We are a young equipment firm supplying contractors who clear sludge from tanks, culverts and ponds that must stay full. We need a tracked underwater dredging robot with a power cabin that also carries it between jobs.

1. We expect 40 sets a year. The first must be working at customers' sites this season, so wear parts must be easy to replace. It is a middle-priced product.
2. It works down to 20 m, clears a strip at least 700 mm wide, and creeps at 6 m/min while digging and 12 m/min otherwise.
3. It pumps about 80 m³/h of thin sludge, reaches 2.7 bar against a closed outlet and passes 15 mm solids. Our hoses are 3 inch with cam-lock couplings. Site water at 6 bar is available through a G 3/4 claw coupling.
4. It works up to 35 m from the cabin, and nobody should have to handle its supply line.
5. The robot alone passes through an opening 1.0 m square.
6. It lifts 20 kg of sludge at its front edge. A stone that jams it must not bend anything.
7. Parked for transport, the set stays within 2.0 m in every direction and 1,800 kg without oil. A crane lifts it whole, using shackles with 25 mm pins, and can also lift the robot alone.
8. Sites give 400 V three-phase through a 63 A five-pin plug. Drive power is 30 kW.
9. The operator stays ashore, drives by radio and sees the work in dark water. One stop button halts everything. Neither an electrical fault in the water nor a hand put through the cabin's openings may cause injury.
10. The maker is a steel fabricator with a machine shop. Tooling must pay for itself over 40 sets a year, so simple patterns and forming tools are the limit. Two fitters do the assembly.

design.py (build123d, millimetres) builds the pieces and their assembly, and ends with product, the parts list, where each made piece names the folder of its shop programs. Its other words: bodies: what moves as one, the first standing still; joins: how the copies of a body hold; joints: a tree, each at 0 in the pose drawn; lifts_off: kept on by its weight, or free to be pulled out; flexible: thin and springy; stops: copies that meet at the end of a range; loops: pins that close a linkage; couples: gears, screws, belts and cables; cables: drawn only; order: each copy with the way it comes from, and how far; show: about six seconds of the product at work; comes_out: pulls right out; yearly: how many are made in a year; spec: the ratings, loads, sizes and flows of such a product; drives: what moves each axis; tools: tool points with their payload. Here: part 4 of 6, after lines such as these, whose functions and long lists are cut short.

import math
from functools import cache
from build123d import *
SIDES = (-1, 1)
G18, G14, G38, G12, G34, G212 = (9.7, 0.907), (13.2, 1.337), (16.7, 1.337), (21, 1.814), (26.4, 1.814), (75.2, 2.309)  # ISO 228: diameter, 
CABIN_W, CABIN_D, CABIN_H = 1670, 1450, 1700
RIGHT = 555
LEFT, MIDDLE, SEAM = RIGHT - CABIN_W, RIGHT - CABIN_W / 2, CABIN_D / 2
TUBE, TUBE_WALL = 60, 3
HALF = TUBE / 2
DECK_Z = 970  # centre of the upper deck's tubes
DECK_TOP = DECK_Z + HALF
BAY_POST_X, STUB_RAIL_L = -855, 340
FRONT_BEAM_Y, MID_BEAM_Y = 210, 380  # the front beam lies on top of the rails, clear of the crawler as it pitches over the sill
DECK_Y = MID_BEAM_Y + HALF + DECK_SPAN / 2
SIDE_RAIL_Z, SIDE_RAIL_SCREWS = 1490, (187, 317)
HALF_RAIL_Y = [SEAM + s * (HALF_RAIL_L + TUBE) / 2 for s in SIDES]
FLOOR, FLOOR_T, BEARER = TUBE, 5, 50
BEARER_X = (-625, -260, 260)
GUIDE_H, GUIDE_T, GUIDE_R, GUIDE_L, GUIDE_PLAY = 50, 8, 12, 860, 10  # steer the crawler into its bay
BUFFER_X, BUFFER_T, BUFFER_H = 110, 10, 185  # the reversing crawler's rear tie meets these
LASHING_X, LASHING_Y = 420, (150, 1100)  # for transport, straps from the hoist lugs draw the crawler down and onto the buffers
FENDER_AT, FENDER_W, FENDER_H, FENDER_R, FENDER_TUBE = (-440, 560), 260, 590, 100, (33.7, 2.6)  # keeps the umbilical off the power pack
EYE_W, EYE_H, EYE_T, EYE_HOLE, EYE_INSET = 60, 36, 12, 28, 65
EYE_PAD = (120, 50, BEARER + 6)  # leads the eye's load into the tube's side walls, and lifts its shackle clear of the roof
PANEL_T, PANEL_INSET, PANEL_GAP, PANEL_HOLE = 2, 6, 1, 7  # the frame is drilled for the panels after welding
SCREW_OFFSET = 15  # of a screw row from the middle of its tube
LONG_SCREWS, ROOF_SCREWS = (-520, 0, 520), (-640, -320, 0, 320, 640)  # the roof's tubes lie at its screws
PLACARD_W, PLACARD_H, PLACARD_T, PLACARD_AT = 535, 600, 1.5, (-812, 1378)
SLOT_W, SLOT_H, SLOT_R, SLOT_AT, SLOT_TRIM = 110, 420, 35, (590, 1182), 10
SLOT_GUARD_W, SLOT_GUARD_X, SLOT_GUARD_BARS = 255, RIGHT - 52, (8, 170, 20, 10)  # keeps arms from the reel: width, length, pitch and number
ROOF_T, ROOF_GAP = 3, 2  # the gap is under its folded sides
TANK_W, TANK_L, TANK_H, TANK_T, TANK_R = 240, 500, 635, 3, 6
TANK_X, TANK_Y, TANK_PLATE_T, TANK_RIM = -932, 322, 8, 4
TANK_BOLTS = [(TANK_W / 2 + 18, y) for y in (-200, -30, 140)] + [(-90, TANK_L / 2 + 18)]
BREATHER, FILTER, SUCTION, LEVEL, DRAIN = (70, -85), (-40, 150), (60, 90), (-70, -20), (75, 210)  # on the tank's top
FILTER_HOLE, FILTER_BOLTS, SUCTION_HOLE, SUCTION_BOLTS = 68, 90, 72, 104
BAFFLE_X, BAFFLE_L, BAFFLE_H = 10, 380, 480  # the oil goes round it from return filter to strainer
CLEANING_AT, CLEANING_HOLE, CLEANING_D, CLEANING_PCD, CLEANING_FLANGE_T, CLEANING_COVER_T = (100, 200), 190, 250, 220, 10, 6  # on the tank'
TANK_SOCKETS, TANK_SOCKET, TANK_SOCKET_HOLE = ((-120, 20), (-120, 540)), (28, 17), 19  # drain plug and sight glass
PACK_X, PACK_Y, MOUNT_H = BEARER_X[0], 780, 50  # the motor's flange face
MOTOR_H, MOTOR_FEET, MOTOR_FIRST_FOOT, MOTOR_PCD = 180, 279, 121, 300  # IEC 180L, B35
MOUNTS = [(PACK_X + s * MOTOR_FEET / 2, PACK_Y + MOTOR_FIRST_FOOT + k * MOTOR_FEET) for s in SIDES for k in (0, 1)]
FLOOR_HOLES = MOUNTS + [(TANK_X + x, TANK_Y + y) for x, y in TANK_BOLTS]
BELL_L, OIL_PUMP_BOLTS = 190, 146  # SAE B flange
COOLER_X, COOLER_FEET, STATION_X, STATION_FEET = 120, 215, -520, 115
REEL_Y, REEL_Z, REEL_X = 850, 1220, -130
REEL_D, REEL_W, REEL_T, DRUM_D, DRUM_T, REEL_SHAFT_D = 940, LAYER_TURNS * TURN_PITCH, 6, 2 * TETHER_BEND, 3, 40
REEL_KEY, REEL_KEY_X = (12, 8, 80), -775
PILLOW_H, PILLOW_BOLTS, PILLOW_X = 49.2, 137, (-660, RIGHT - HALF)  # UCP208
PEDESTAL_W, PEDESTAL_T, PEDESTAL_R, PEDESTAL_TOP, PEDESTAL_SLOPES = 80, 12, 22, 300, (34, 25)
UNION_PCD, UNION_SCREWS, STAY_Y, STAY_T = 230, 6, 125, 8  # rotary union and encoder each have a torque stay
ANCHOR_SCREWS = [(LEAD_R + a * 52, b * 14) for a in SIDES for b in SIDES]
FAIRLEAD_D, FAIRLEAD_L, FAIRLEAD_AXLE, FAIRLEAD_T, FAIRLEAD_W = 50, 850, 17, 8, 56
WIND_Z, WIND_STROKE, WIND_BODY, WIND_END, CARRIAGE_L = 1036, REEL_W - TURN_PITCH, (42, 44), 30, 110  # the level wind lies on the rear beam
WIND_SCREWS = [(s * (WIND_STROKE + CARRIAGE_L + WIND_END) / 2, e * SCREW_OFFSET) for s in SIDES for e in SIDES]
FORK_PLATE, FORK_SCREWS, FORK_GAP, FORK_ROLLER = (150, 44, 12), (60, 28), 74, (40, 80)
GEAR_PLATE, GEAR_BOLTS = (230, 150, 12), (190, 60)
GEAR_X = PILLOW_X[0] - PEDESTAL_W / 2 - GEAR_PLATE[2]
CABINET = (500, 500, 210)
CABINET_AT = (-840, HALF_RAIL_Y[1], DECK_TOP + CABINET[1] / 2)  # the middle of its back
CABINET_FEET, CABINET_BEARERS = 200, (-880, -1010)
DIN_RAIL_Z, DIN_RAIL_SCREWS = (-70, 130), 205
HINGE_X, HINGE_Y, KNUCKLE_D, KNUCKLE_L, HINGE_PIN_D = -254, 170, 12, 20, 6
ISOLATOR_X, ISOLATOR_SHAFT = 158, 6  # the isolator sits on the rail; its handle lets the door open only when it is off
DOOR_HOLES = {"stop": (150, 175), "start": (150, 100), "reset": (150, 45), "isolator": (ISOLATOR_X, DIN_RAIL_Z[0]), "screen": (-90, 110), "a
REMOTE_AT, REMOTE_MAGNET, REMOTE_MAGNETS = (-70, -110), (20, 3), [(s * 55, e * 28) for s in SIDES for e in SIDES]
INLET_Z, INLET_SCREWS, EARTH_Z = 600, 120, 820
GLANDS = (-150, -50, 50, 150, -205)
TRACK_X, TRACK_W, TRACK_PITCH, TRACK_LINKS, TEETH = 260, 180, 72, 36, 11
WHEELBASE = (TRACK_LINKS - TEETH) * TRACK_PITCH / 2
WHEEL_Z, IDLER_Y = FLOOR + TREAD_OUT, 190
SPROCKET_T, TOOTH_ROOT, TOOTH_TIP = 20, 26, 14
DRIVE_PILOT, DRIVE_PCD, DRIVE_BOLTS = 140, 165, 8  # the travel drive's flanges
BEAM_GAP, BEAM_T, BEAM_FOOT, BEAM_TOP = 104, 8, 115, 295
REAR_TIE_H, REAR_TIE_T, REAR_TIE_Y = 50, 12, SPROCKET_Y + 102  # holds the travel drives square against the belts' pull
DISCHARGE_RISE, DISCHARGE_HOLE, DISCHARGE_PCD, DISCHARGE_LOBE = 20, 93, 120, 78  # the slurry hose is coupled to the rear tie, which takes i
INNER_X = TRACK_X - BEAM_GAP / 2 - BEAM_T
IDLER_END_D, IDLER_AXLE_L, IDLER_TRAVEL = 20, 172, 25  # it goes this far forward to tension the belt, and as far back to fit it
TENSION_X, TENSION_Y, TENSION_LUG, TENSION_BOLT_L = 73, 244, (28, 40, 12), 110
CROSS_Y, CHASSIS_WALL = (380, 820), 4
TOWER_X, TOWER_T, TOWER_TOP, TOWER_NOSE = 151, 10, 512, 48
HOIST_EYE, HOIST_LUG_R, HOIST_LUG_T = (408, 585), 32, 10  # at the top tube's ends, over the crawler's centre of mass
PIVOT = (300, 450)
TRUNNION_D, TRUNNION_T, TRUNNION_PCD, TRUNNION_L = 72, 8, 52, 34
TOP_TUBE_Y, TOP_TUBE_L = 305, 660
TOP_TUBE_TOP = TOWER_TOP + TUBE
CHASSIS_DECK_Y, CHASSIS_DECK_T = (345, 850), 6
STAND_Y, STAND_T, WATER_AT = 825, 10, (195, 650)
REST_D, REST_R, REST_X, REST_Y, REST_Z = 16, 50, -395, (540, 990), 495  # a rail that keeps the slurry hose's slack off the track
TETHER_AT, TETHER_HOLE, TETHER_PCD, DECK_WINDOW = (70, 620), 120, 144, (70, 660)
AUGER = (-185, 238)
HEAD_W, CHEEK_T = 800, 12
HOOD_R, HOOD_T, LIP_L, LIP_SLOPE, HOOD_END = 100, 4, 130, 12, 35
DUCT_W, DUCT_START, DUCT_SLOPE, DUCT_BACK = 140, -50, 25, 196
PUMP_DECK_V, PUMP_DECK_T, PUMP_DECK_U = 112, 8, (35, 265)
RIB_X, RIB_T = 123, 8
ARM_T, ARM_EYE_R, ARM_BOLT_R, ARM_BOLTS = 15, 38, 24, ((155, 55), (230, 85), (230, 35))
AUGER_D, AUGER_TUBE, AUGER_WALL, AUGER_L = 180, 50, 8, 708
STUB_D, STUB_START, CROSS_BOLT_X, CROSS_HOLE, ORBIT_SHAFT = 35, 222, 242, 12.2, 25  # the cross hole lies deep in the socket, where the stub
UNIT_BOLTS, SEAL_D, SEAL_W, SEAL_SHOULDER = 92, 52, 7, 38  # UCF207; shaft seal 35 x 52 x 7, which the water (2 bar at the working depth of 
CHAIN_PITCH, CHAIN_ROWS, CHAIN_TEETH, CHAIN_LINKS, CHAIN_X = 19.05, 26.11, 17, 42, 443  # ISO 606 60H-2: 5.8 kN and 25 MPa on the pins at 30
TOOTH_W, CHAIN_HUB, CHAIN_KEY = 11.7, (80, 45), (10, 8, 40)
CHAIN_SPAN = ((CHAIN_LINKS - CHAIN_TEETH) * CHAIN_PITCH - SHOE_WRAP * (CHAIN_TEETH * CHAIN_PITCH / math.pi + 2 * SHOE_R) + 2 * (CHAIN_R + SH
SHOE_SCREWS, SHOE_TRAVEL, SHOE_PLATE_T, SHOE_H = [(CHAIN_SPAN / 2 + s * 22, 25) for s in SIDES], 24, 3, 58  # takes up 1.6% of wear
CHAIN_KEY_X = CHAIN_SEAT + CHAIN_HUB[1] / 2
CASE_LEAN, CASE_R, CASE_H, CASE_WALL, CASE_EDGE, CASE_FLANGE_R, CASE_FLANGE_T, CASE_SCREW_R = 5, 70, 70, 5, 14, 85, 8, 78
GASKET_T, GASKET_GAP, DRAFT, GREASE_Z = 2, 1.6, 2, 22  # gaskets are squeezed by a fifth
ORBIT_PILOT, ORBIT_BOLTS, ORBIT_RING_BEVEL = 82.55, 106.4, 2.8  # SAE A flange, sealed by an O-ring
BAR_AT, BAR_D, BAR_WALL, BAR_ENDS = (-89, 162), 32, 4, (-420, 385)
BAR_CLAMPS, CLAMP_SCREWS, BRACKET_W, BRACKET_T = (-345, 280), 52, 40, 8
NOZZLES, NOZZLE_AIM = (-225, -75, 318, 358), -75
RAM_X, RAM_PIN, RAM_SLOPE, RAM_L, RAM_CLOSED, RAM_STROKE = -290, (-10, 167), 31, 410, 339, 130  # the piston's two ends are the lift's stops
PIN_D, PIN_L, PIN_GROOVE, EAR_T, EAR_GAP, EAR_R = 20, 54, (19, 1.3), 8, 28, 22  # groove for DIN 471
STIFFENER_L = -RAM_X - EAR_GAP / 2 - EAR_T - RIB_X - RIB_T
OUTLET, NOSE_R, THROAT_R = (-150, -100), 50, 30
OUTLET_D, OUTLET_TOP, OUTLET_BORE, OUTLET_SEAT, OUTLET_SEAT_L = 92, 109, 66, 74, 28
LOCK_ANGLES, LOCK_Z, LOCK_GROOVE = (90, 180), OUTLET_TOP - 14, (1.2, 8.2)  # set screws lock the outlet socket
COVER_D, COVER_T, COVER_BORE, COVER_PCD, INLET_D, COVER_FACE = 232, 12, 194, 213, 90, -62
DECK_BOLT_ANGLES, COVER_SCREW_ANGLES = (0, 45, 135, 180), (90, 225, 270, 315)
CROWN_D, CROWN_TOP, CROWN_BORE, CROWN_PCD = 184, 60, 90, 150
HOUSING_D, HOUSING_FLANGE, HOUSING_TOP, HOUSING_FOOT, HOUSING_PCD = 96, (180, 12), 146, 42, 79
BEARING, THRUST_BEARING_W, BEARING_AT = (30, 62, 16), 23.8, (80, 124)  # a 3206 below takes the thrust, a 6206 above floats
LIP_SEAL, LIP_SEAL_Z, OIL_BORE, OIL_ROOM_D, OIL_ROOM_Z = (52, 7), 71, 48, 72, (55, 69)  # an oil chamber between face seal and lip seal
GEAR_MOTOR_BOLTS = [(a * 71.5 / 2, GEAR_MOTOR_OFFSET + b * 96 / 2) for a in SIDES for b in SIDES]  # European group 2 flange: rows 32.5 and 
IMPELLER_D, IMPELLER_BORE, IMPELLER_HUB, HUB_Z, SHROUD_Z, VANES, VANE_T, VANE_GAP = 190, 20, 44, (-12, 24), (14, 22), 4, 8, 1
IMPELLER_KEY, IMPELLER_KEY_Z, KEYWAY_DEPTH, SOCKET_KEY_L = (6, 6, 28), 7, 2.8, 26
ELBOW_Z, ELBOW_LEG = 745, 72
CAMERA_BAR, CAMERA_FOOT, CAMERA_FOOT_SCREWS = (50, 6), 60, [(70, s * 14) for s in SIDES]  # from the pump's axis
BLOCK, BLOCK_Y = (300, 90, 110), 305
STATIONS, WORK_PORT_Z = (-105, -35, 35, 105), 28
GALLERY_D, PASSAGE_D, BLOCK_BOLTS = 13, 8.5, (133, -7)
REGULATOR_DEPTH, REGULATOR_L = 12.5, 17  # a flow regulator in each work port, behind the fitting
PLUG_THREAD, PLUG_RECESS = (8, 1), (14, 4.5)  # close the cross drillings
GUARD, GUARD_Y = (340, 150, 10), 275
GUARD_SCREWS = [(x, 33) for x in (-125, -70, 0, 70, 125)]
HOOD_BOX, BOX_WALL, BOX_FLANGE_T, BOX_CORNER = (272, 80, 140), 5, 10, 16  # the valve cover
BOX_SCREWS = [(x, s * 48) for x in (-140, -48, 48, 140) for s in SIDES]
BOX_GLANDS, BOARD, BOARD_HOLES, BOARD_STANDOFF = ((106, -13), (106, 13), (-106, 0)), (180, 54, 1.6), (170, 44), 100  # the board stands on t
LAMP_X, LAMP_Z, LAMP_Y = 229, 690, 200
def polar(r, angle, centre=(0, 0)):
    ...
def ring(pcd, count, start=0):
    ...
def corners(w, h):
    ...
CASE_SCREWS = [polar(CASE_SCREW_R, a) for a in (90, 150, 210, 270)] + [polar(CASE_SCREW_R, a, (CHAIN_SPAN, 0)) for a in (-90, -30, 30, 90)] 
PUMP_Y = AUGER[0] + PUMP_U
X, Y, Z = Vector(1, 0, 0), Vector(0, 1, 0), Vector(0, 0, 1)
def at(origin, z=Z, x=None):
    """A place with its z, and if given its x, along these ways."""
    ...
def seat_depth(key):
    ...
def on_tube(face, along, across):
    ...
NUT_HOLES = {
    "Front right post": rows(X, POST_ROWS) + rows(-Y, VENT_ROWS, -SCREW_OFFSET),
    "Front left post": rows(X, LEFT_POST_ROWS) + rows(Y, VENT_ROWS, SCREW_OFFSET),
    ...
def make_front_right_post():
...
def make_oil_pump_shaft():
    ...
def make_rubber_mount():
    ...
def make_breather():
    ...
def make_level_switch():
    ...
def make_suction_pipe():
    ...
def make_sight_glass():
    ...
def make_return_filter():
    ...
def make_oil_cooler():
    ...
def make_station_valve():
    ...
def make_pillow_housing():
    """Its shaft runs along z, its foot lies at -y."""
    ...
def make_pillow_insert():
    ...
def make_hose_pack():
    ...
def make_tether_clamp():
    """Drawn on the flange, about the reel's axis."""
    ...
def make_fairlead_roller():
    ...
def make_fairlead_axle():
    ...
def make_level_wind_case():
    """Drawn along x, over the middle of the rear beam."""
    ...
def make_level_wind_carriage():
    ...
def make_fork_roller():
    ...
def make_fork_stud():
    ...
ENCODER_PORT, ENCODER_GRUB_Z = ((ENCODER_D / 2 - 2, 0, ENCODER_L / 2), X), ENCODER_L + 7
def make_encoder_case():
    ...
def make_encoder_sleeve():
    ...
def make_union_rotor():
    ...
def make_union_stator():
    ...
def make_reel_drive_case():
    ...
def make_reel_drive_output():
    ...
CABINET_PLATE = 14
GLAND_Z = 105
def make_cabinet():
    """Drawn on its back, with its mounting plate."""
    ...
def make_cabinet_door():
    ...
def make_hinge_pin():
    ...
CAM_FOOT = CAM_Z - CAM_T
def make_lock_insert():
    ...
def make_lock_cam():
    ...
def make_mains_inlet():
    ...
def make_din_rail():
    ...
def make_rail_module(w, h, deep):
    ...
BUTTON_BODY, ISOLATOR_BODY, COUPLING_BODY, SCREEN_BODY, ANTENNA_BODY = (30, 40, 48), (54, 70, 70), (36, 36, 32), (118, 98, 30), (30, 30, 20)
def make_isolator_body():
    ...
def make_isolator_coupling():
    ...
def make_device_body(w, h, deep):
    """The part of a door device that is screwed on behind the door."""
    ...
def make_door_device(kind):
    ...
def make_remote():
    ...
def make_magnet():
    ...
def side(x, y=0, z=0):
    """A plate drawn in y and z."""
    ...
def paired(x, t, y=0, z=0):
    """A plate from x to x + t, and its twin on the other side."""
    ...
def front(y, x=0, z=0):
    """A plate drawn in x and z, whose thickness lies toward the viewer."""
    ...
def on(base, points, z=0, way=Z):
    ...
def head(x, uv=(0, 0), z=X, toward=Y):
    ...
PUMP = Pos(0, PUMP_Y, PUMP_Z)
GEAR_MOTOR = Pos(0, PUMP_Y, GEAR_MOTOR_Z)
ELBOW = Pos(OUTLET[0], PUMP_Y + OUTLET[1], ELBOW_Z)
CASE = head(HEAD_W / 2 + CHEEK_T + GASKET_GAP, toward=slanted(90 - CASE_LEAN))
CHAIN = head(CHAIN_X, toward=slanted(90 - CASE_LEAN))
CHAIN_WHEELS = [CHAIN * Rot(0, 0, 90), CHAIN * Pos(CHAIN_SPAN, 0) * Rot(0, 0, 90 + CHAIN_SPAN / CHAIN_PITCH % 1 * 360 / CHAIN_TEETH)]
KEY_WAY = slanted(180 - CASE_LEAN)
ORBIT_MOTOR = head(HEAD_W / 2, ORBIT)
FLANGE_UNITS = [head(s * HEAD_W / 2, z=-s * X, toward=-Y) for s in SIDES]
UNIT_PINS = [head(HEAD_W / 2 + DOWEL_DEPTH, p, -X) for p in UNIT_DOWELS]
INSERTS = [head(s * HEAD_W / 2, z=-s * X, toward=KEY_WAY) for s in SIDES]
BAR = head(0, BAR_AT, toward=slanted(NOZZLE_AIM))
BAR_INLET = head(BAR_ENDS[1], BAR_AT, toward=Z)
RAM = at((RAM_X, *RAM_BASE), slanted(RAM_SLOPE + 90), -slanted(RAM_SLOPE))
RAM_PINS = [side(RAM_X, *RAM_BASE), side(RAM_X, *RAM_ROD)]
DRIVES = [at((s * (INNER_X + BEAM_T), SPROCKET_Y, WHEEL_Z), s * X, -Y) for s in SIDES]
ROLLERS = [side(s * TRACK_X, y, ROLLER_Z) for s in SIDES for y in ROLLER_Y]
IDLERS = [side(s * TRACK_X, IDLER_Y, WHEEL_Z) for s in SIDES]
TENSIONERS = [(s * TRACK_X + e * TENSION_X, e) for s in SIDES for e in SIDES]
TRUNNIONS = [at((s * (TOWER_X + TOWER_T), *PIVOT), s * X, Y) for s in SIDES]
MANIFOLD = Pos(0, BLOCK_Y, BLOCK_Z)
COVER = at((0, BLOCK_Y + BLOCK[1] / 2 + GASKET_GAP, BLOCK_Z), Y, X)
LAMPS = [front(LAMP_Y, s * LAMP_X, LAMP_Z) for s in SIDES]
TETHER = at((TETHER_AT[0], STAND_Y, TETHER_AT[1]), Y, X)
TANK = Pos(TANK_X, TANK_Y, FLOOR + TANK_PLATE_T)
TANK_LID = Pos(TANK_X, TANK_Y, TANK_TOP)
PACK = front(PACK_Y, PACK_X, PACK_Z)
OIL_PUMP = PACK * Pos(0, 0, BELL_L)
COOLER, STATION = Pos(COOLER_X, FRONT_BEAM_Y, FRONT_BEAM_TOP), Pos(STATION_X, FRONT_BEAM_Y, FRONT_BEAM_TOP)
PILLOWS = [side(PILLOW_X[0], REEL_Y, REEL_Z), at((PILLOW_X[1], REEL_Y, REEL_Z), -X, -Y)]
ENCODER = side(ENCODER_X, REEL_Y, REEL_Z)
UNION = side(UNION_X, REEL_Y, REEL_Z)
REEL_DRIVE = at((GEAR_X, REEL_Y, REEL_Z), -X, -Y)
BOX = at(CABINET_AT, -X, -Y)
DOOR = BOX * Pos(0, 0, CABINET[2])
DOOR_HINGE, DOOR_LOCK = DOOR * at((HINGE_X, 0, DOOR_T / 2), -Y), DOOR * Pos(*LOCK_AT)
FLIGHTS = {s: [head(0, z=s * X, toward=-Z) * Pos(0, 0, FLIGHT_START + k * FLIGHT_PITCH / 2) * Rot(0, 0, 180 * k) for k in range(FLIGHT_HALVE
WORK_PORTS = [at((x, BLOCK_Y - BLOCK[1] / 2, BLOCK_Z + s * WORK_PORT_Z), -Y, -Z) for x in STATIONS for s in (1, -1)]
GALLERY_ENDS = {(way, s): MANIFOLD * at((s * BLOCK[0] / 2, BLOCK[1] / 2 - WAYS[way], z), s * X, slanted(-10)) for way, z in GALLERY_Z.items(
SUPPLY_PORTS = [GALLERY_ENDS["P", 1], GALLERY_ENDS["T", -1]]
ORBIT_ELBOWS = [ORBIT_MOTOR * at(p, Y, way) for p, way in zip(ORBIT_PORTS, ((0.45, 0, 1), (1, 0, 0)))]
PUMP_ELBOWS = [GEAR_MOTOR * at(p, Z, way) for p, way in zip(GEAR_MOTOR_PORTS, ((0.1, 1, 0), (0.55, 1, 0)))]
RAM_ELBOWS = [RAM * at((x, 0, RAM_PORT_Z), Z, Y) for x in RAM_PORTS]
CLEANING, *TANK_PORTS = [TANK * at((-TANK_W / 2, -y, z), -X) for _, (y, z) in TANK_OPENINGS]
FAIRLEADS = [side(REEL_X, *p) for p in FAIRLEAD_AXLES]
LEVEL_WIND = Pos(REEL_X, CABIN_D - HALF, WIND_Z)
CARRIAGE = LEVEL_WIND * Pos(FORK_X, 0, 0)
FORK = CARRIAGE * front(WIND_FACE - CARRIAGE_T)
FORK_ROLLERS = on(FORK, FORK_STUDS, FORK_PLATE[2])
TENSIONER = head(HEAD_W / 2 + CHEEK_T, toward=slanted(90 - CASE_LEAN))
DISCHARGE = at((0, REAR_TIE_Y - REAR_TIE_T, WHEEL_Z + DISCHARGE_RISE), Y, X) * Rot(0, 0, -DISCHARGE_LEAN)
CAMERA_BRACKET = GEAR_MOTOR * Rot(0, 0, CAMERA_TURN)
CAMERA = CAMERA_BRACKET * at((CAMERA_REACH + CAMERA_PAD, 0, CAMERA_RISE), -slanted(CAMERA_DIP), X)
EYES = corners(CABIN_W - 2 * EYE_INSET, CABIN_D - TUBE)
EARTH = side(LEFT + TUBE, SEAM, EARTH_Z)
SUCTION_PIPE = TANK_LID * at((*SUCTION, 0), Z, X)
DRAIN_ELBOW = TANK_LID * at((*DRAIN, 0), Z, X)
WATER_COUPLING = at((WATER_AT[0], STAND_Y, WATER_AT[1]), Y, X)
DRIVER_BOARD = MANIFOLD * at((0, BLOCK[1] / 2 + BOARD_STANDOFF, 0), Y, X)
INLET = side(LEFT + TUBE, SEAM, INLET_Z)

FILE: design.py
CABINET_GLANDS = [BOX * at((x, -CABINET[1] / 2, GLAND_Z), -Y) for x in GLANDS]
MODULES = {"breaker": (-130, 0, (108, 90, 78)), "contactor": (-25, 0, (55, 120, 130)), "starter": (75, 0, (90, 170, 160)), "isolator": (ISOLATOR_X, 0, ISOLATOR_BODY), "supply": (-130, 1, (85, 125, 125)),
           "fuses": (-72, 1, (27, 100, 110)), "relay": (-45, 1, (23, 100, 115)), "feeder": (-3, 1, (54, 90, 78)), "controller": (110, 1, (160, 100, 75))}
RAIL_STOP = (9.5, 50, 35)
STOPPED = [(name, s) for name in ("breaker", "contactor", "starter") for s in SIDES] + [("isolator", 1), ("supply", -1), ("controller", 1)]  # the module and its side


def module(name):
    return BOX * Pos(MODULES[name][0], DIN_RAIL_Z[MODULES[name][1]], CABINET_PLATE)


def in_keyseat(shaft, key, shaft_d, z):
    return [shaft * at((shaft_d / 2 - seat_depth(key), 0, z), X, Z)]


def both_ends(places, z):
    return [p * at((0, 0, s * z), s * Z) for p in places for s in SIDES]


PLACES = {
    # Cabin frame
    "Front right post": [Pos(POSTS_X[1], HALF, CABIN_H / 2)],
    "Front left post": [at((POSTS_X[0], HALF, CABIN_H / 2), Z, -X)],
    "Rear right post": [Pos(POSTS_X[1], CABIN_D - HALF, CABIN_H / 2)],
    "Rear left post": [at((POSTS_X[0], CABIN_D - HALF, CABIN_H / 2), Z, -X)],
    "Header": [at((MIDDLE, HALF, CABIN_H - HALF), X, Z), at((MIDDLE, CABIN_D - HALF, CABIN_H - HALF), -X, Z)],
    "Front sill": [at((MIDDLE, HALF, HALF), X, -Z)],
    "Rear sill": [at((MIDDLE, CABIN_D - HALF, HALF), X, -Z)],
    "Top rail": [at((x, SEAM, CABIN_H - HALF), s * Y, Z) for x, s in zip(POSTS_X, SIDES)],
    "Right foot rail": [at((POSTS_X[1], SEAM, HALF), Y, Z)],
    "Left foot rail": [at((POSTS_X[0], SEAM, HALF), Y, Z)],
    "Seam post": [Pos(POSTS_X[1], SEAM, CABIN_H / 2)],
    "Left mid post": [at((POSTS_X[0], SEAM, CABIN_H / 2), Z, -X)],
    "Half rail": [at((x, y, DECK_Z), Y, Z) for x in POSTS_X for y in HALF_RAIL_Y],
    "Side rail": [at((POSTS_X[1], HALF_RAIL_Y[0], SIDE_RAIL_Z), Y, Z)],
    "Slot guard": [side(SLOT_GUARD_X, SEAM - HALF - SLOT_GUARD_W / 2, DECK_TOP)],
    "Cabinet bearer": [at((x, DECK_Y, DECK_Z), Y, Z) for x in CABINET_BEARERS],
    "Front beam": [at((MIDDLE, FRONT_BEAM_Y, DECK_TOP + HALF), X, Z)],
    "Mid beam": [at((MIDDLE, MID_BEAM_Y, DECK_Z), X, Z)],
    "Rear beam": [at((MIDDLE, CABIN_D - HALF, DECK_Z), -X, Z)],
    "Bay post": [Pos(BAY_POST_X, HALF, (DECK_Z + HALF) / 2)],
    "Stub rail": [at((LEFT + TUBE + STUB_RAIL_L / 2, HALF, DECK_Z), X, Z)],
    "Floor bearer": [at((x, SEAM, FLOOR - FLOOR_T - BEARER / 2), Y, Z) for x in BEARER_X],
    "Floor plate": [Pos(0, 0, FLOOR - FLOOR_T)],
    "Track guide": [at((0, 0, FLOOR + GUIDE_H / 2), s * Z, s * X) for s in SIDES],
    "Buffer": paired(BUFFER_X, BUFFER_T, REAR_TIE_Y, FLOOR),
    "Lashing eye": [p for y in LASHING_Y for p in paired(LASHING_X, EYE_T, y, FLOOR)],
    "Fender": [Pos(*FENDER_AT, FLOOR)],
    "Fairlead bracket": [Pos(REEL_X, 0, 0) * p for p in paired(FAIRLEAD_L / 2, FAIRLEAD_T)],
    "Eye pad": on(Pos(MIDDLE, SEAM, CABIN_H), EYES),
    "Lifting eye": [front(SEAM + y + EYE_T / 2, MIDDLE + x, CABIN_H + EYE_PAD[2]) for x, y in EYES],
    "Pedestal": [Pos(PILLOW_X[0], REEL_Y, REEL_Z - PILLOW_H)],
    "Bearing bracket": [Pos(PILLOW_X[1], REEL_Y, REEL_Z - PILLOW_H)],
    "Gear plate": [side(GEAR_X, REEL_Y, REEL_Z)],
    "Floor nut": on(Pos(0, 0, FLOOR), FLOOR_HOLES, -FLOOR_T, -Z),
    "Earth stud": [EARTH],
    # Panels
    "Slotted side panel": [side(RIGHT)],
    "Slot trim": [side(RIGHT + PANEL_T, *SLOT_AT)],
    "Plain side panel": [side(RIGHT)],
    "Left panel": [side(LEFT - PANEL_T)],
    "Lower rear panel": [front(CABIN_D + PANEL_T)],
    "Upper rear panel": [front(CABIN_D + PANEL_T)],
    "Roof tube": [at((MIDDLE, SEAM + p, CABIN_H + BEARER / 2), X, Z) for p in ROOF_SCREWS],
    "Roof": [Pos(0, SEAM, CABIN_H + BEARER)],
    "Vent panel": [front(0)],
    "Placard": [front(-PANEL_T, *PLACARD_AT)],
    "Side screw": on(side(RIGHT), side_screws(-1) + side_screws(1), PANEL_T),
    "Left screw": on(side(LEFT), LEFT_SCREWS, -PANEL_T, -Z),
    "Rear screw": on(front(CABIN_D), REAR_LOW_SCREWS + REAR_HIGH_SCREWS, -PANEL_T, -Z),
    "Roof screw": on(Pos(0, SEAM, CABIN_H + BEARER), TOP_SCREWS, ROOF_T),
    "Vent screw": on(front(0), VENT_SCREWS, PANEL_T),
    # Oil tank and power pack
    "Tank floor": [TANK * Pos(0, 0, -TANK_PLATE_T)],
    "Tank wall": [TANK * Pos(0, 0, TANK_H / 2) * Rot(0, 0, 180)],
    "Suction wall": [TANK * Pos(0, 0, TANK_H / 2)],
    "Tank baffle": [TANK * side(BAFFLE_X, TANK_L / 2 - TANK_T)],
    "Cleaning flange": [CLEANING],
    "Cleaning gasket": [CLEANING * Pos(0, 0, CLEANING_FLANGE_T)],
    "Cleaning cover": [CLEANING * Pos(0, 0, CLEANING_FLANGE_T + GASKET_GAP)],
    "Cleaning screw": on(CLEANING, ring(CLEANING_PCD, 6), CLEANING_FLANGE_T + GASKET_GAP + CLEANING_COVER_T),
    "Tank socket": TANK_PORTS,
    "Drain plug": [TANK_PORTS[0] * Pos(0, 0, TANK_SOCKET[1])],
    "Sight glass": [TANK_PORTS[1] * Pos(0, 0, TANK_SOCKET[1])],
    "Tank top": [TANK_LID * Pos(0, 0, -TANK_PLATE_T)],
    "Tank bolt": on(TANK, TANK_BOLTS),
    "Breather": on(TANK_LID, [BREATHER]),
    "Level switch": on(TANK_LID, [LEVEL]),
    "Suction pipe": [SUCTION_PIPE],
    "Suction screw": on(SUCTION_PIPE, ring(SUCTION_BOLTS, 2, 90), 12),
    "Drain fitting": [DRAIN_ELBOW],
    "Return filter": on(TANK_LID, [FILTER]),
    "Filter screw": on(TANK_LID * Pos(*FILTER), ring(FILTER_BOLTS, 2), 12),
    "Rubber mount": on(Pos(0, 0, FLOOR), MOUNTS),
    "Main motor": [PACK],
    "Main motor shaft": [PACK],
    "Motor foot bolt": on(Pos(0, 0, FLOOR), MOUNTS, MOUNT_H + MOTOR_FOOT_T),
    "Coupling": [PACK],
    "Coupling set screw": [PACK * at((-40, 0, 80), -X)],
    "Bell housing": [PACK],
    "Bell bolt": on(PACK, ring(MOTOR_PCD, 4, 45), 18),
    "Bell nut": on(PACK, ring(MOTOR_PCD, 4, 45), -15, -Z),
    "Oil pump": [OIL_PUMP],
    "Oil pump shaft": [OIL_PUMP],
    "Oil pump bolt": on(OIL_PUMP, ring(OIL_PUMP_BOLTS, 2), 14),
    "Oil cooler": [COOLER],
    "Station valve": [STATION],
    "Cooler screw": on(COOLER, corners(2 * COOLER_FEET, 2 * SCREW_OFFSET), 4),
    "Station screw": on(STATION, corners(2 * STATION_FEET, 2 * SCREW_OFFSET), 6),
    # Hose reel
    "Reel shaft": [side(0, REEL_Y, REEL_Z)],
    "Reel flange": [side(REEL_X - REEL_W / 2 - REEL_T, REEL_Y, REEL_Z)],
    "Union flange": [UNION * Pos(0, 0, -REEL_T)],
    "Reel drum": [side(REEL_X, REEL_Y, REEL_Z)],
    "Tether coil": [side(REEL_X, REEL_Y, REEL_Z)],
    "Reel key": in_keyseat(side(0, REEL_Y, REEL_Z), REEL_KEY, REEL_SHAFT_D, REEL_KEY_X),
    "Pillow block": PILLOWS,
    "Pillow insert": PILLOWS,
    "Pillow set screw": [p * at((REEL_SHAFT_D / 2 + 6, 0, 24), X) for p in PILLOWS],
    "Pillow bolt": [Pos(x, REEL_Y + s * PILLOW_BOLTS / 2, REEL_Z - PILLOW_H + 18) for x in PILLOW_X for s in SIDES],
    "Pillow nut": [at((x, REEL_Y + s * PILLOW_BOLTS / 2, REEL_Z - PILLOW_H - PEDESTAL_T), -Z) for x in PILLOW_X for s in SIDES],
    "Union rotor": [UNION],
    "Union stator": [UNION],
    "Union screw": on(UNION, ring(UNION_PCD, UNION_SCREWS, 30), 12),
    "Tether clamp": [UNION],
    "Anchor screw": on(UNION, ANCHOR_SCREWS, 10),
    "Stay bolt": [Pos(x, REEL_Y + STAY_Y, REEL_Z - PILLOW_H + STAY_T) for x in PILLOW_X],
    "Stay nut": [at((x, REEL_Y + STAY_Y, REEL_Z - PILLOW_H - PEDESTAL_T), -Z) for x in PILLOW_X],
    "Reel drive": [REEL_DRIVE],
    "Reel drive output": [REEL_DRIVE * Rot(0, 0, 180)],
    "Reel drive bolt": on(REEL_DRIVE, corners(*GEAR_BOLTS), 13),
    "Fairlead roller": FAIRLEADS,
    "Fairlead axle": FAIRLEADS,
    "Fairlead bolt": both_ends(FAIRLEADS, FAIRLEAD_L / 2 + FAIRLEAD_T),
    "Level wind": [LEVEL_WIND],
    "Level wind carriage": [CARRIAGE],
    "Level wind screw": on(LEVEL_WIND, WIND_SCREWS, WIND_BODY[1] / 2),
    "Fork plate": [FORK],
    "Fork screw": on(FORK, corners(*FORK_SCREWS), FORK_PLATE[2]),
    "Fork roller": FORK_ROLLERS,
    "Fork stud": FORK_ROLLERS,
    "Reel encoder": [ENCODER],
    "Encoder sleeve": [ENCODER],
    "Sleeve set screw": [ENCODER * at((REEL_SHAFT_D / 2 + 6, 0, ENCODER_GRUB_Z), X)],
    # Control cabinet
    "Cabinet": [BOX],
    "Cabinet door": [DOOR],
    "Hinge pin": [DOOR_HINGE * at((0, 0, s * HINGE_Y - 1.5 * KNUCKLE_L), -Z) for s in SIDES],
    "Lock insert": [DOOR_LOCK],
    "Lock cam": [DOOR_LOCK],
    "Cam screw": [DOOR_LOCK * at((0, 0, CAM_FOOT), -Z)],
    "Cabinet screw": [Pos(x, CABINET_AT[1] + s * CABINET_FEET, DECK_TOP + 2) for x in CABINET_BEARERS for s in SIDES],
    "Power gland": CABINET_GLANDS[:3:2],
    "Control gland": CABINET_GLANDS[1:2] + CABINET_GLANDS[3:],
    "DIN rail": on(BOX, [(0, y) for y in DIN_RAIL_Z], CABINET_PLATE),
    "Rail screw": on(BOX, [(s * DIN_RAIL_SCREWS, y) for y in DIN_RAIL_Z for s in SIDES], CABINET_PLATE + 1),
    "Breaker": [module("breaker")],
    "Contactor": [module("contactor")],
    "Soft starter": [module("starter")],
    "Isolator body": [module("isolator")],
    "Power supply": [module("supply")],
    "Fuse module": [module("fuses")],
    "Safety relay": [module("relay")],
    "Supply breaker": [module("feeder")],
    "Controller": [module("controller")],
    "Rail stop": [module(name) * Pos(s * (MODULES[name][2][0] + RAIL_STOP[0]) / 2, 0) for name, s in STOPPED],
    "Stop button": on(DOOR, [DOOR_HOLES["stop"]], 16),
    "Start button": on(DOOR, [DOOR_HOLES["start"]], 16),
    "Reset button": on(DOOR, [DOOR_HOLES["reset"]], 16),
    "Antenna": on(DOOR, [DOOR_HOLES["antenna"]], 16),
    "Remote": on(DOOR, [REMOTE_AT], 16),
    "Remote magnet": on(DOOR * Pos(*REMOTE_AT), REMOTE_MAGNETS, 16),
    "Isolator": on(DOOR, [DOOR_HOLES["isolator"]], 16),
    "Screen": on(DOOR, [DOOR_HOLES["screen"]], 16),
    "Stop contacts": on(DOOR, [DOOR_HOLES["stop"]], 14, -Z),
    "Start contacts": on(DOOR, [DOOR_HOLES["start"]], 14, -Z),
    "Reset contacts": on(DOOR, [DOOR_HOLES["reset"]], 14, -Z),
    "Antenna base": on(DOOR, [DOOR_HOLES["antenna"]], 14, -Z),
    "Handle coupling": on(DOOR, [DOOR_HOLES["isolator"]], 14, -Z),
    "Screen body": on(DOOR, [DOOR_HOLES["screen"]], 14, -Z),
    "Mains inlet": [INLET],
    "Inlet screw": on(INLET, [(0, s * INLET_SCREWS / 2) for s in SIDES], 5),
    # Chassis
    "Inner beam plate": paired(INNER_X, BEAM_T),
    "Outer beam plate": paired(TRACK_X + BEAM_GAP / 2, BEAM_T),
    "Beam roof": [Pos(s * TRACK_X, 0, BEAM_TOP - BEAM_T - 6) for s in SIDES],
    "Tension lug": [at((x + e * (BEAM_GAP / 2 + BEAM_T - TENSION_X), TENSION_Y, WHEEL_Z), Y, e * X) for x, e in TENSIONERS],
    "Cross tube": [at((0, y, BEAM_TOP - HALF), X, Z) for y in CROSS_Y],
    "Rear tie": [front(REAR_TIE_Y, 0, WHEEL_Z)],
    "Tower": paired(TOWER_X, TOWER_T),
    "Top tube": [at((0, TOP_TUBE_Y, TOWER_TOP + HALF), X, Z)],
    "Chassis deck": [Pos(0, 0, TOWER_TOP - CHASSIS_DECK_T)],
    "Hose stand": [front(STAND_Y)],
    "Hose rest": [Pos(0, 0, REST_Z)],
    "Hoist lug": paired(TOP_TUBE_L / 2, HOIST_LUG_T),
    "Chassis ear": [Pos(RAM_X, 0, 0) * p for p in paired(EAR_GAP / 2, EAR_T)],
    # Running gear
    "Travel drive": DRIVES,
    "Travel hub": DRIVES,
    "Drive screw": [p for d in DRIVES for p in on(d, ring(DRIVE_PCD, DRIVE_BOLTS, 22.5), -BEAM_T, -Z)],
    "Track sprocket": [d * Pos(0, 0, SPROCKET_SEAT) * Rot(0, 0, 180) for d in DRIVES],
    "Sprocket screw": [p for d in DRIVES for p in on(d, ring(DRIVE_PCD, DRIVE_BOLTS, 22.5), SPROCKET_SEAT + SPROCKET_T)],
    "Roller": ROLLERS,
    "Roller axle": ROLLERS,
    "Axle bolt": both_ends(ROLLERS, BEAM_GAP / 2 + BEAM_T),
    "Idler": IDLERS,
    "Idler axle": IDLERS,
    "Tension bolt": [at((x, IDLER_Y - IDLER_END_D / 2 + TENSION_BOLT_L, WHEEL_Z), Y) for x, _ in TENSIONERS],
    "Tension nut": [at((x, TENSION_Y + (1 + s) * TENSION_LUG[2] / 2, WHEEL_Z), s * Y) for x, _ in TENSIONERS for s in SIDES],
    "Rubber track": [side(s * TRACK_X, IDLER_Y + WHEELBASE / 2, WHEEL_Z) for s in SIDES],
    # Valve block and lamps
    "Manifold": [MANIFOLD],
    "Passage plug": [MANIFOLD * at(start + way * PLUG_RECESS[1], -way) for start, way in plug_seats()],
    "Gallery plug": [GALLERY_ENDS["P", -1], GALLERY_ENDS["T", 1]],
    "Cartridge valve": [MANIFOLD * at((x, BLOCK[1] / 2, 0), Y) for x in STATIONS],
    "Flow regulator": [p * Pos(0, 0, -REGULATOR_DEPTH) for p in WORK_PORTS],
    "Work fitting": WORK_PORTS,
    "Supply fitting": SUPPLY_PORTS,
    "Block guard": [MANIFOLD * Pos(0, 0, BLOCK[2] / 2)],
    "Guard screw": on(MANIFOLD, GUARD_SCREWS, BLOCK[2] / 2 + GUARD[2]),
    "Block bolt": on(MANIFOLD, [(s * BLOCK_BOLTS[0], BLOCK_BOLTS[1]) for s in SIDES], BLOCK[2] / 2 + GUARD[2]),
    "Cover gasket": [COVER * Pos(0, 0, -GASKET_GAP)],
    "Valve cover": [COVER],
    "Cover screw": on(COVER, BOX_SCREWS, BOX_FLANGE_T),
    "Driver board": [DRIVER_BOARD],
    "Board spacer": on(DRIVER_BOARD, corners(*BOARD_HOLES), -BOARD_STANDOFF),
    "Board screw": on(DRIVER_BOARD, corners(*BOARD_HOLES), BOARD[2]),
    "Cover gland": on(COVER, BOX_GLANDS[:1], HOOD_BOX[2]),
    "Lamp gland": on(COVER, BOX_GLANDS[1:], HOOD_BOX[2]),
    "Lamp": LAMPS,
    "Lamp glass": LAMPS,
    "Lamp screw": [Pos(s * LAMP_X, TOP_TUBE_Y, TOP_TUBE_TOP + 6) for s in SIDES],
    "Tether head": [TETHER],
    "Water coupling": [WATER_COUPLING],
    "Tether screw": on(TETHER, ring(TETHER_PCD, 4, 45), 10),
    "Discharge bend": [DISCHARGE],
    "Discharge screw": on(DISCHARGE, ring(DISCHARGE_PCD, 4, 45), REAR_TIE_T),
    # Lift
    "Trunnion": TRUNNIONS,
    "Trunnion screw": [p for t in TRUNNIONS for p in on(t, ring(TRUNNION_PCD, 3), TRUNNION_T)],
    "Lift arm": paired(RIB_X + RIB_T, ARM_T, *AUGER),
    "Arm bush": both_ends([side(0, *PIVOT)], RIB_X + RIB_T + ARM_T),
    "Arm bolt": [head(s * (RIB_X + RIB_T + ARM_T), p, s * X) for s in SIDES for p in ARM_BOLTS],
    "Arm nut": [head(s * RIB_X, p, -s * X) for s in SIDES for p in ARM_BOLTS],
    "Lift cylinder": [RAM],
    "Lift rod": [RAM * Pos(RAM_L - RAM_CLOSED, 0, 0)],
    "Cylinder fitting": RAM_ELBOWS,
    "Ram pin": RAM_PINS,
    "Circlip": both_ends(RAM_PINS, EAR_GAP / 2 + EAR_T + 0.15),
    # Head
    "Hood": [head(0)],
    "Idle cheek": [head(-HEAD_W / 2 - CHEEK_T)],
    "Drive cheek": [head(HEAD_W / 2)],
    "Duct side": paired(DUCT_W / 2, HOOD_T, *AUGER),
    "Duct back": [head(0)],
    "Head rib": paired(RIB_X, RIB_T, *AUGER),
    "Pump deck": [Pos(0, PUMP_Y, AUGER[1] + PUMP_DECK_V)],
    "Head ear": [Pos(RAM_X, 0, 0) * p for p in paired(EAR_GAP / 2, EAR_T, *AUGER)],
    "Hood stiffener": [head(-RIB_X - RIB_T - STIFFENER_L / 2)],
    "Ear tie": [head(RAM_X)],
    "Bar bracket": [head(x) for x in BAR_CLAMPS],
    "Flushing bar": [BAR],
    "Bar clamp": [head(x, BAR_AT, Z) for x in BAR_CLAMPS],
    "Clamp screw": [head(x, (BAR_AT[0] + s * CLAMP_SCREWS / 2, BAR_AT[1] + 8), Z) for x in BAR_CLAMPS for s in SIDES],
    "Nozzle": [BAR * at((BAR_D / 2, 0, x), X) for x in NOZZLES],
    "Bar plug": [head(BAR_ENDS[0], BAR_AT, -X)],
    "Bar inlet": [BAR_INLET],
    # Auger and its drive
    "Auger tube": [head(0, toward=KEY_WAY)],
    "Right hand flight": FLIGHTS[-1],
    "Left hand flight": FLIGHTS[1],
    "End stub": [head(0, z=-X, toward=KEY_WAY)],
    "Drive stub": [head(0, toward=KEY_WAY)],
    "Cross bolt": [head(s * CROSS_BOLT_X, toward=KEY_WAY) * at((AUGER_TUBE / 2, 0, 0), X) for s in SIDES],
    "Cross nut": [head(s * CROSS_BOLT_X, toward=KEY_WAY) * at((-AUGER_TUBE / 2, 0, 0), -X) for s in SIDES],
    "Auger bearing": FLANGE_UNITS,
    "Auger insert": INSERTS,
    "Insert set screw": [p * at((STUB_D / 2 + 5.98, 0, INSERT_GRUB_Z), X) for p in INSERTS],
    "Bearing bolt": [p for unit in FLANGE_UNITS for p in on(unit, corners(UNIT_BOLTS, UNIT_BOLTS), 14)],
    "Bearing dowel": UNIT_PINS[:1],
    "Diamond pin": UNIT_PINS[1:],  # pressed in with its lands square to the line between the two pins
    "Shaft seal": [head(HEAD_W / 2)],
    "Auger motor": [ORBIT_MOTOR],
    "Auger motor shaft": [CHAIN_WHEELS[1] * Pos(0, 0, HEAD_W / 2 - CHAIN_X)],
    "Auger motor bolt": on(ORBIT_MOTOR, ring(ORBIT_BOLTS, 2), -ORBIT_FLANGE_T, -Z),
    "Auger motor ring": [ORBIT_MOTOR * Pos(0, 0, 0.9)],
    "Auger fitting": ORBIT_ELBOWS,
    "Stub key": in_keyseat(head(0, toward=KEY_WAY), CHAIN_KEY, STUB_D, CHAIN_KEY_X),
    "Auger sprocket": CHAIN_WHEELS[:1],
    "Motor sprocket": CHAIN_WHEELS[1:],
    "Sprocket set screw": [p * at((d / 2 + 15, 0, 0), X) for p, d in zip(CHAIN_WHEELS, (STUB_D, ORBIT_SHAFT))],
    "Chain": [CHAIN],
    "Chain tensioner": [TENSIONER],
    "Tensioner screw": on(TENSIONER, SHOE_SCREWS, SHOE_PLATE_T),
    "Case gasket": [CASE * Pos(0, 0, -GASKET_GAP)],
    "Chain case": [CASE],

    "Case screw": on(CASE, CASE_SCREWS, CASE_FLANGE_T),
    "Grease nipple": [CASE * at((CHAIN_SPAN + CASE_R - 0.6, 0, GREASE_Z), X)],
    # Slurry pump
    "Volute": [PUMP],
    "Suction cover": [PUMP],
    "Cover ring": [PUMP * Pos(0, 0, COVER_RING_Z)],
    "Suction cover screw": on(PUMP, [polar(COVER_PCD / 2, a) for a in COVER_SCREW_ANGLES], COVER_FACE - COVER_T / 2, -Z),
    "Deck bolt": on(PUMP, [polar(COVER_PCD / 2, a) for a in DECK_BOLT_ANGLES], COVER_FACE - COVER_T - PUMP_DECK_T, -Z),
    "Bearing housing": [PUMP],
    "Housing ring": [PUMP * Pos(0, 0, HOUSING_RING_Z)],
    "Housing screw": on(PUMP, ring(CROWN_PCD, 6), CROWN_TOP + HOUSING_FLANGE[1]),
    "Pump shaft": [PUMP],
    "Bearing outer ring": [PUMP * Pos(0, 0, BEARING_AT[0])],
    "Bearing inner ring": [PUMP * Pos(0, 0, BEARING_AT[0])],
    "Upper outer ring": [PUMP * Pos(0, 0, BEARING_AT[1])],
    "Upper inner ring": [PUMP * Pos(0, 0, BEARING_AT[1])],
    "Bearing spring": [PUMP * Pos(0, 0, BEARING_AT[1] + BEARING[2])],
    "Lip seal": [PUMP * Pos(0, 0, LIP_SEAL_Z)],
    "Oil plug": [PUMP * at(mouth, -way) for mouth, way in oil_ways()],
    "Seal seat": [PUMP * Pos(0, 0, HOUSING_FOOT)],
    "Seal ring": [PUMP * Pos(0, 0, HUB_Z[1])],
    "Impeller": [PUMP],
    "Impeller key": in_keyseat(PUMP, IMPELLER_KEY, IMPELLER_BORE, IMPELLER_KEY_Z),
    "Impeller washer": [PUMP * at((0, 0, HUB_Z[0]), -Z)],
    "Impeller bolt": [PUMP * at((0, 0, HUB_Z[0] - 5), -Z)],
    "Motor adapter": [PUMP * Pos(0, 0, HOUSING_TOP)],
    "Adapter ring": [PUMP * Pos(0, 0, HOUSING_TOP - 0.9)],
    "Pilot ring": [GEAR_MOTOR * Pos(0, 0, -0.7)],
    "Adapter screw": on(GEAR_MOTOR, ring(HOUSING_PCD, 4), -7),
    "Pump motor": [GEAR_MOTOR],
    "Pump motor shaft": [GEAR_MOTOR],
    "Pump motor screw": on(GEAR_MOTOR, GEAR_MOTOR_BOLTS, 10),
    "Pump fitting": PUMP_ELBOWS,
    "Outlet socket": [PUMP * Pos(*OUTLET, OUTLET_TOP)],
    "Socket lock screw": [PUMP * at((*polar((OUTLET_SEAT + 0.09) / 2 - LOCK_GROOVE[0] + 10, a, OUTLET), LOCK_Z), polar(1, a)) for a in LOCK_ANGLES],
    "Pipe nipple": [ELBOW * Pos(0, 0, NIPPLE_Z - ELBOW_Z)],
    "Pipe elbow": [ELBOW],
    "Hose tail": [ELBOW * at((0, ELBOW_LEG, 0), Y)],
    # Camera
    "Camera bracket": [CAMERA_BRACKET],
    "Bracket screw": on(CAMERA_BRACKET, CAMERA_FOOT_SCREWS, CAMERA_BAR[1]),
    "Camera": [CAMERA],
    "Camera glass": [CAMERA],
    "Camera screw": on(CAMERA * Pos(-CAMERA_BAR[1], 0, 0), CAMERA_THREADS, way=-X),
}


def rivet_nuts(thread):
    """The tube and the place of each rivet nut."""
    return [(f"{name}-{k + 1}", tube * at(on_tube(face, *place), face)) for name, nuts in NUT_HOLES.items() for k, tube in enumerate(PLACES[name]) for d, face, *place in nuts if d == thread]


PLACES["Rivet nut"] = [place for _, place in rivet_nuts(6)]
PLACES["Chassis rivet nut"] = [place for _, place in rivet_nuts(8)]


def placed(name, piece):
    return [place * piece for place in PLACES[name]]


if __name__ == "__main__":
    assembly = Compound(children=[
        *placed("Front right post", make_front_right_post()),  # Front right post
        *placed("Front left post", make_front_left_post()),  # Front left post
        *placed("Rear right post", make_rear_right_post()),  # Rear right post
        *placed("Rear left post", make_rear_left_post()),  # Rear left post
        *placed("Header", make_header()),  # Header
        *placed("Front sill", make_front_sill()),  # Front sill
        *placed("Rear sill", make_rear_sill()),  # Rear sill
        *placed("Top rail", make_top_rail()),  # Top rail
        *placed("Right foot rail", make_right_foot_rail()),  # Right foot rail
        *placed("Left foot rail", make_left_foot_rail()),  # Left foot rail
        *placed("Seam post", make_seam_post()),  # Seam post
        *placed("Left mid post", make_left_mid_post()),  # Left mid post
        *placed("Half rail", make_half_rail()),  # Half rail
        *placed("Side rail", make_side_rail()),  # Side rail
        *placed("Slot guard", make_slot_guard()),  # Slot guard
        *placed("Cabinet bearer", make_cabinet_bearer()),  # Cabinet bearer
        *placed("Front beam", make_front_beam()),  # Front beam
        *placed("Mid beam", make_mid_beam()),  # Mid beam
        *placed("Rear beam", make_rear_beam()),  # Rear beam
        *placed("Bay post", make_bay_post()),  # Bay post
        *placed("Stub rail", make_stub_rail()),  # Stub rail
        *placed("Floor bearer", make_floor_bearer()),  # Floor bearer
        *placed("Floor plate", make_floor_plate()),  # Floor plate
        *placed("Track guide", make_track_guide()),  # Track guide
        *placed("Buffer", make_buffer()),  # Buffer
        *placed("Lashing eye", make_lifting_eye()),  # Lashing eye
        *placed("Fender", make_fender()),  # Fender
        *placed("Fairlead bracket", make_fairlead_bracket()),  # Fairlead bracket
        *placed("Eye pad", make_eye_pad()),  # Eye pad
        *placed("Lifting eye", make_lifting_eye()),  # Lifting eye
        *placed("Pedestal", make_pedestal()),  # Pedestal
        *placed("Bearing bracket", make_bearing_bracket()),  # Bearing bracket
        *placed("Gear plate", make_gear_plate()),  # Gear plate
        *placed("Rivet nut", make_rivet_nut(6)),  # Rivet nut
        *placed("Floor nut", make_weld_nut()),  # Floor nut
        *placed("Earth stud", make_earth_stud()),  # Earth stud
        *placed("Slotted side panel", make_slotted_side_panel()),  # Slotted side panel
        *placed("Slot trim", make_slot_trim()),  # Slot trim
        *placed("Plain side panel", make_plain_side_panel()),  # Plain side panel
        *placed("Left panel", make_left_panel()),  # Left panel
        *placed("Lower rear panel", make_lower_rear_panel()),  # Lower rear panel
        *placed("Upper rear panel", make_upper_rear_panel()),  # Upper rear panel
        *placed("Roof tube", make_roof_tube()),  # Roof tube
        *placed("Roof", make_roof()),  # Roof
        *placed("Vent panel", make_vent_panel()),  # Vent panel
        *placed("Placard", make_placard()),  # Placard
        *placed("Side screw", make_button_screw(6, 16)),  # Side screw
        *placed("Left screw", make_button_screw(6, 16)),  # Left screw
        *placed("Rear screw", make_button_screw(6, 16)),  # Rear screw
        *placed("Roof screw", make_cap_screw(6, 70)),  # Roof screw
        *placed("Vent screw", make_button_screw(6, 16)),  # Vent screw
        *placed("Tank floor", make_tank_floor()),  # Tank floor
        *placed("Tank wall", make_tank_wall()),  # Tank wall
        *placed("Suction wall", make_suction_wall()),  # Suction wall
        *placed("Tank baffle", make_tank_baffle()),  # Tank baffle
        *placed("Cleaning flange", make_cleaning_flange()),  # Cleaning flange
        *placed("Cleaning gasket", make_cleaning_gasket()),  # Cleaning gasket
        *placed("Cleaning cover", make_cleaning_cover()),  # Cleaning cover
        *placed("Cleaning screw", make_cap_screw(8, 16)),  # Cleaning screw
        *placed("Tank socket", make_ring(G12[0], *TANK_SOCKET)),  # Tank socket
        *placed("Drain plug", make_screw_plug(G12, 12)),  # Drain plug
        *placed("Sight glass", make_sight_glass()),  # Sight glass
        *placed("Tank top", make_tank_top()),  # Tank top
        *placed("Tank bolt", make_hex_bolt(12, 25)),  # Tank bolt
        *placed("Breather", make_breather()),  # Breather
        *placed("Level switch", make_level_switch()),  # Level switch
        *placed("Suction pipe", make_suction_pipe()),  # Suction pipe
        *placed("Suction screw", make_cap_screw(8, 20)),  # Suction screw
        *placed("Drain fitting", make_hose_elbow(G12, 90)),  # Drain fitting
        *placed("Return filter", make_return_filter()),  # Return filter
        *placed("Filter screw", make_cap_screw(8, 20)),  # Filter screw
        *placed("Rubber mount", make_rubber_mount()),  # Rubber mount
        *placed("Main motor", make_main_motor_case()),  # Main motor
        *placed("Main motor shaft", make_main_motor_shaft()),  # Main motor shaft
        *placed("Motor foot bolt", make_hex_bolt(12, 35)),  # Motor foot bolt
        *placed("Coupling", make_coupling()),  # Coupling
        *placed("Coupling set screw", make_set_screw(8, 16)),  # Coupling set screw
        *placed("Bell housing", make_bell_housing()),  # Bell housing
        *placed("Bell bolt", make_hex_bolt(16, 55)),  # Bell bolt
        *placed("Bell nut", make_nut(16, True)),  # Bell nut
        *placed("Oil pump", make_oil_pump_case()),  # Oil pump
        *placed("Oil pump shaft", make_oil_pump_shaft()),  # Oil pump shaft
        *placed("Oil pump bolt", make_hex_bolt(12, 30)),  # Oil pump bolt
        *placed("Oil cooler", make_oil_cooler()),  # Oil cooler
        *placed("Station valve", make_station_valve()),  # Station valve
        *placed("Cooler screw", make_cap_screw(6, 20)),  # Cooler screw
        *placed("Station screw", make_cap_screw(6, 20)),  # Station screw
        *placed("Reel shaft", make_reel_shaft()),  # Reel shaft
        *placed("Reel flange", make_reel_flange()),  # Reel flange
        *placed("Union flange", make_union_flange()),  # Union flange
        *placed("Reel drum", make_reel_drum()),  # Reel drum
        *placed("Tether coil", make_hose_pack()),  # Tether coil
        *placed("Reel key", make_key(REEL_KEY)),  # Reel key
        *placed("Pillow block", make_pillow_housing()),  # Pillow block
        *placed("Pillow insert", make_pillow_insert()),  # Pillow insert
        *placed("Pillow set screw", make_set_screw(6, 6)),  # Pillow set screw
        *placed("Pillow bolt", make_hex_bolt(14, 50)),  # Pillow bolt
        *placed("Pillow nut", make_nut(14, True)),  # Pillow nut
        *placed("Union rotor", make_union_rotor()),  # Union rotor
        *placed("Union stator", make_union_stator()),  # Union stator
        *placed("Union screw", make_cap_screw(6, 18)),  # Union screw
        *placed("Tether clamp", make_tether_clamp()),  # Tether clamp
        *placed("Anchor screw", make_cap_screw(6, 16)),  # Anchor screw
        *placed("Stay bolt", make_hex_bolt(10, 35)),  # Stay bolt
        *placed("Stay nut", make_nut(10, True)),  # Stay nut
        *placed("Reel drive", make_reel_drive_case()),  # Reel drive
        *placed("Reel drive output", make_reel_drive_output()),  # Reel drive output
        *placed("Reel drive bolt", make_cap_screw(10, 25)),  # Reel drive bolt
        *placed("Fairlead roller", make_fairlead_roller()),  # Fairlead roller
        *placed("Fairlead axle", make_fairlead_axle()),  # Fairlead axle
        *placed("Fairlead bolt", make_hex_bolt(10, 25)),  # Fairlead bolt
        *placed("Level wind", make_level_wind_case()),  # Level wind
        *placed("Level wind carriage", make_level_wind_carriage()),  # Level wind carriage
        *placed("Level wind screw", make_cap_screw(6, 70)),  # Level wind screw
        *placed("Fork plate", make_fork_plate()),  # Fork plate
        *placed("Fork screw", make_button_screw(6, 20)),  # Fork screw
        *placed("Fork roller", make_fork_roller()),  # Fork roller
        *placed("Fork stud", make_fork_stud()),  # Fork stud
        *placed("Reel encoder", make_encoder_case()),  # Reel encoder
        *placed("Encoder sleeve", make_encoder_sleeve()),  # Encoder sleeve
        *placed("Sleeve set screw", make_set_screw(6, 6)),  # Sleeve set screw
        *placed("Cabinet", make_cabinet()),  # Cabinet
        *placed("Cabinet door", make_cabinet_door()),  # Cabinet door
        *placed("Hinge pin", make_hinge_pin()),  # Hinge pin
        *placed("Lock insert", make_lock_insert()),  # Lock insert
        *placed("Lock cam", make_lock_cam()),  # Lock cam
        *placed("Cam screw", make_button_screw(6, 10)),  # Cam screw
        *placed("Cabinet screw", make_button_screw(6, 16)),  # Cabinet screw
        *placed("Power gland", make_gland(32, POWER_CABLE)),  # Power gland
        *placed("Control gland", make_gland(32, CONTROL_CABLE)),  # Control gland
        *placed("DIN rail", make_din_rail()),  # DIN rail
        *placed("Rail screw", make_button_screw(5, 8)),  # Rail screw
        *placed("Breaker", make_rail_module(*MODULES["breaker"][2])),  # Breaker
        *placed("Contactor", make_rail_module(*MODULES["contactor"][2])),  # Contactor
        *placed("Soft starter", make_rail_module(*MODULES["starter"][2])),  # Soft starter
        *placed("Isolator body", make_isolator_body()),  # Isolator body
        *placed("Power supply", make_rail_module(*MODULES["supply"][2])),  # Power supply
        *placed("Fuse module", make_rail_module(*MODULES["fuses"][2])),  # Fuse module
        *placed("Safety relay", make_rail_module(*MODULES["relay"][2])),  # Safety relay
        *placed("Supply breaker", make_rail_module(*MODULES["feeder"][2])),  # Supply breaker
        *placed("Controller", make_rail_module(*MODULES["controller"][2])),  # Controller
        *placed("Rail stop", make_rail_module(*RAIL_STOP)),  # Rail stop
        *placed("Stop button", make_door_device("stop")),  # Stop button
        *placed("Start button", make_door_device("start")),  # Start button
        *placed("Reset button", make_door_device("start")),  # Reset button
        *placed("Antenna", make_door_device("antenna")),  # Antenna
        *placed("Remote", make_remote()),  # Remote
        *placed("Remote magnet", make_magnet()),  # Remote magnet
        *placed("Isolator", make_door_device("isolator")),  # Isolator
        *placed("Screen", make_door_device("screen")),  # Screen
        *placed("Stop contacts", make_device_body(*BUTTON_BODY)),  # Stop contacts
        *placed("Start contacts", make_device_body(*BUTTON_BODY)),  # Start contacts
        *placed("Reset contacts", make_device_body(*BUTTON_BODY)),  # Reset contacts
        *placed("Antenna base", make_device_body(*ANTENNA_BODY)),  # Antenna base
        *placed("Handle coupling", make_isolator_coupling()),  # Handle coupling
        *placed("Screen body", make_device_body(*SCREEN_BODY)),  # Screen body
        *placed("Mains inlet", make_mains_inlet()),  # Mains inlet
        *placed("Inlet screw", make_cap_screw(6, 20)),  # Inlet screw
        *placed("Inner beam plate", make_inner_beam_plate()),  # Inner beam plate
        *placed("Outer beam plate", make_outer_beam_plate()),  # Outer beam plate
        *placed("Beam roof", make_beam_roof()),  # Beam roof
        *placed("Tension lug", make_tension_lug()),  # Tension lug
        *placed("Cross tube", make_cross_tube()),  # Cross tube
        *placed("Rear tie", make_rear_tie()),  # Rear tie
        *placed("Tower", make_tower()),  # Tower
        *placed("Top tube", make_top_tube()),  # Top tube
        *placed("Chassis deck", make_chassis_deck()),  # Chassis deck
        *placed("Hose stand", make_hose_stand()),  # Hose stand
        *placed("Hose rest", make_hose_rest()),  # Hose rest
        *placed("Hoist lug", make_hoist_lug()),  # Hoist lug
        *placed("Chassis ear", make_chassis_ear()),  # Chassis ear
        *placed("Chassis rivet nut", make_rivet_nut(8)),  # Chassis rivet nut
        *placed("Travel drive", make_travel_drive_case()),  # Travel drive
        *placed("Travel hub", make_travel_drive_hub()),  # Travel hub
        *placed("Drive screw", make_cap_screw(10, 20)),  # Drive screw
        *placed("Track sprocket", make_track_sprocket()),  # Track sprocket
        *placed("Sprocket screw", make_cap_screw(10, 30)),  # Sprocket screw
        *placed("Roller", make_roller()),  # Roller
        *placed("Roller axle", make_roller_axle()),  # Roller axle
        *placed("Axle bolt", make_hex_bolt(12, 25)),  # Axle bolt
        *placed("Idler", make_idler()),  # Idler
        *placed("Idler axle", make_idler_axle()),  # Idler axle
        *placed("Tension bolt", make_hex_bolt(10, TENSION_BOLT_L)),  # Tension bolt
        *placed("Tension nut", make_nut(10)),  # Tension nut
        *placed("Rubber track", make_rubber_track()),  # Rubber track
        *placed("Manifold", make_manifold()),  # Manifold
        *placed("Passage plug", make_screw_plug(PLUG_THREAD, 8)),  # Passage plug
        *placed("Gallery plug", make_screw_plug(G38, 11)),  # Gallery plug
        *placed("Cartridge valve", make_cartridge_valve()),  # Cartridge valve
        *placed("Flow regulator", make_flow_regulator()),  # Flow regulator
        *placed("Work fitting", make_hose_elbow(G38, 45)),  # Work fitting
        *placed("Supply fitting", make_hose_elbow(G38, 90)),  # Supply fitting
        *placed("Block guard", make_block_guard()),  # Block guard
        *placed("Guard screw", make_cap_screw(6, 20)),  # Guard screw
        *placed("Block bolt", make_cap_screw(8, 140)),  # Block bolt
        *placed("Cover gasket", make_cover_gasket()),  # Cover gasket
        *placed("Valve cover", make_valve_cover()),  # Valve cover
        *placed("Cover screw", make_cap_screw(6, 20)),  # Cover screw
        *placed("Driver board", make_driver_board()),  # Driver board
        *placed("Board spacer", make_standoff()),  # Board spacer
        *placed("Board screw", make_cap_screw(3, 8)),  # Board screw
        *placed("Cover gland", make_gland(16, TETHER_CABLE)),  # Cover gland
        *placed("Lamp gland", make_gland(16, LAMP_CABLE)),  # Lamp gland
        *placed("Lamp", make_lamp()),  # Lamp
        *placed("Lamp glass", make_lamp_glass()),  # Lamp glass
        *placed("Lamp screw", make_cap_screw(8, 20)),  # Lamp screw
        *placed("Tether head", make_tether_head()),  # Tether head
        *placed("Water coupling", make_water_coupling()),  # Water coupling
        *placed("Tether screw", make_cap_screw(8, 20)),  # Tether screw
        *placed("Discharge bend", make_discharge_bend()),  # Discharge bend
        *placed("Discharge screw", make_cap_screw(8, 25)),  # Discharge screw
        *placed("Trunnion", make_trunnion()),  # Trunnion
        *placed("Trunnion screw", make_cap_screw(8, 16)),  # Trunnion screw
        *placed("Lift arm", make_lift_arm()),  # Lift arm
        *placed("Arm bush", make_flanged_bush()),  # Arm bush
        *placed("Arm bolt", make_hex_bolt(12, 40)),  # Arm bolt
        *placed("Arm nut", make_nut(12, True)),  # Arm nut
        *placed("Lift cylinder", make_ram_barrel()),  # Lift cylinder
        *placed("Lift rod", make_ram_rod()),  # Lift rod
        *placed("Cylinder fitting", make_hose_elbow(G14, 90)),  # Cylinder fitting
        *placed("Ram pin", make_ram_pin()),  # Ram pin
        *placed("Circlip", make_circlip()),  # Circlip
        *placed("Hood", make_hood()),  # Hood
        *placed("Idle cheek", make_idle_cheek()),  # Idle cheek
        *placed("Drive cheek", make_drive_cheek()),  # Drive cheek
        *placed("Duct side", make_duct_side()),  # Duct side
        *placed("Duct back", make_duct_back()),  # Duct back
        *placed("Head rib", make_head_rib()),  # Head rib
        *placed("Pump deck", make_pump_deck()),  # Pump deck
        *placed("Head ear", make_head_ear()),  # Head ear
        *placed("Hood stiffener", make_hood_stiffener()),  # Hood stiffener
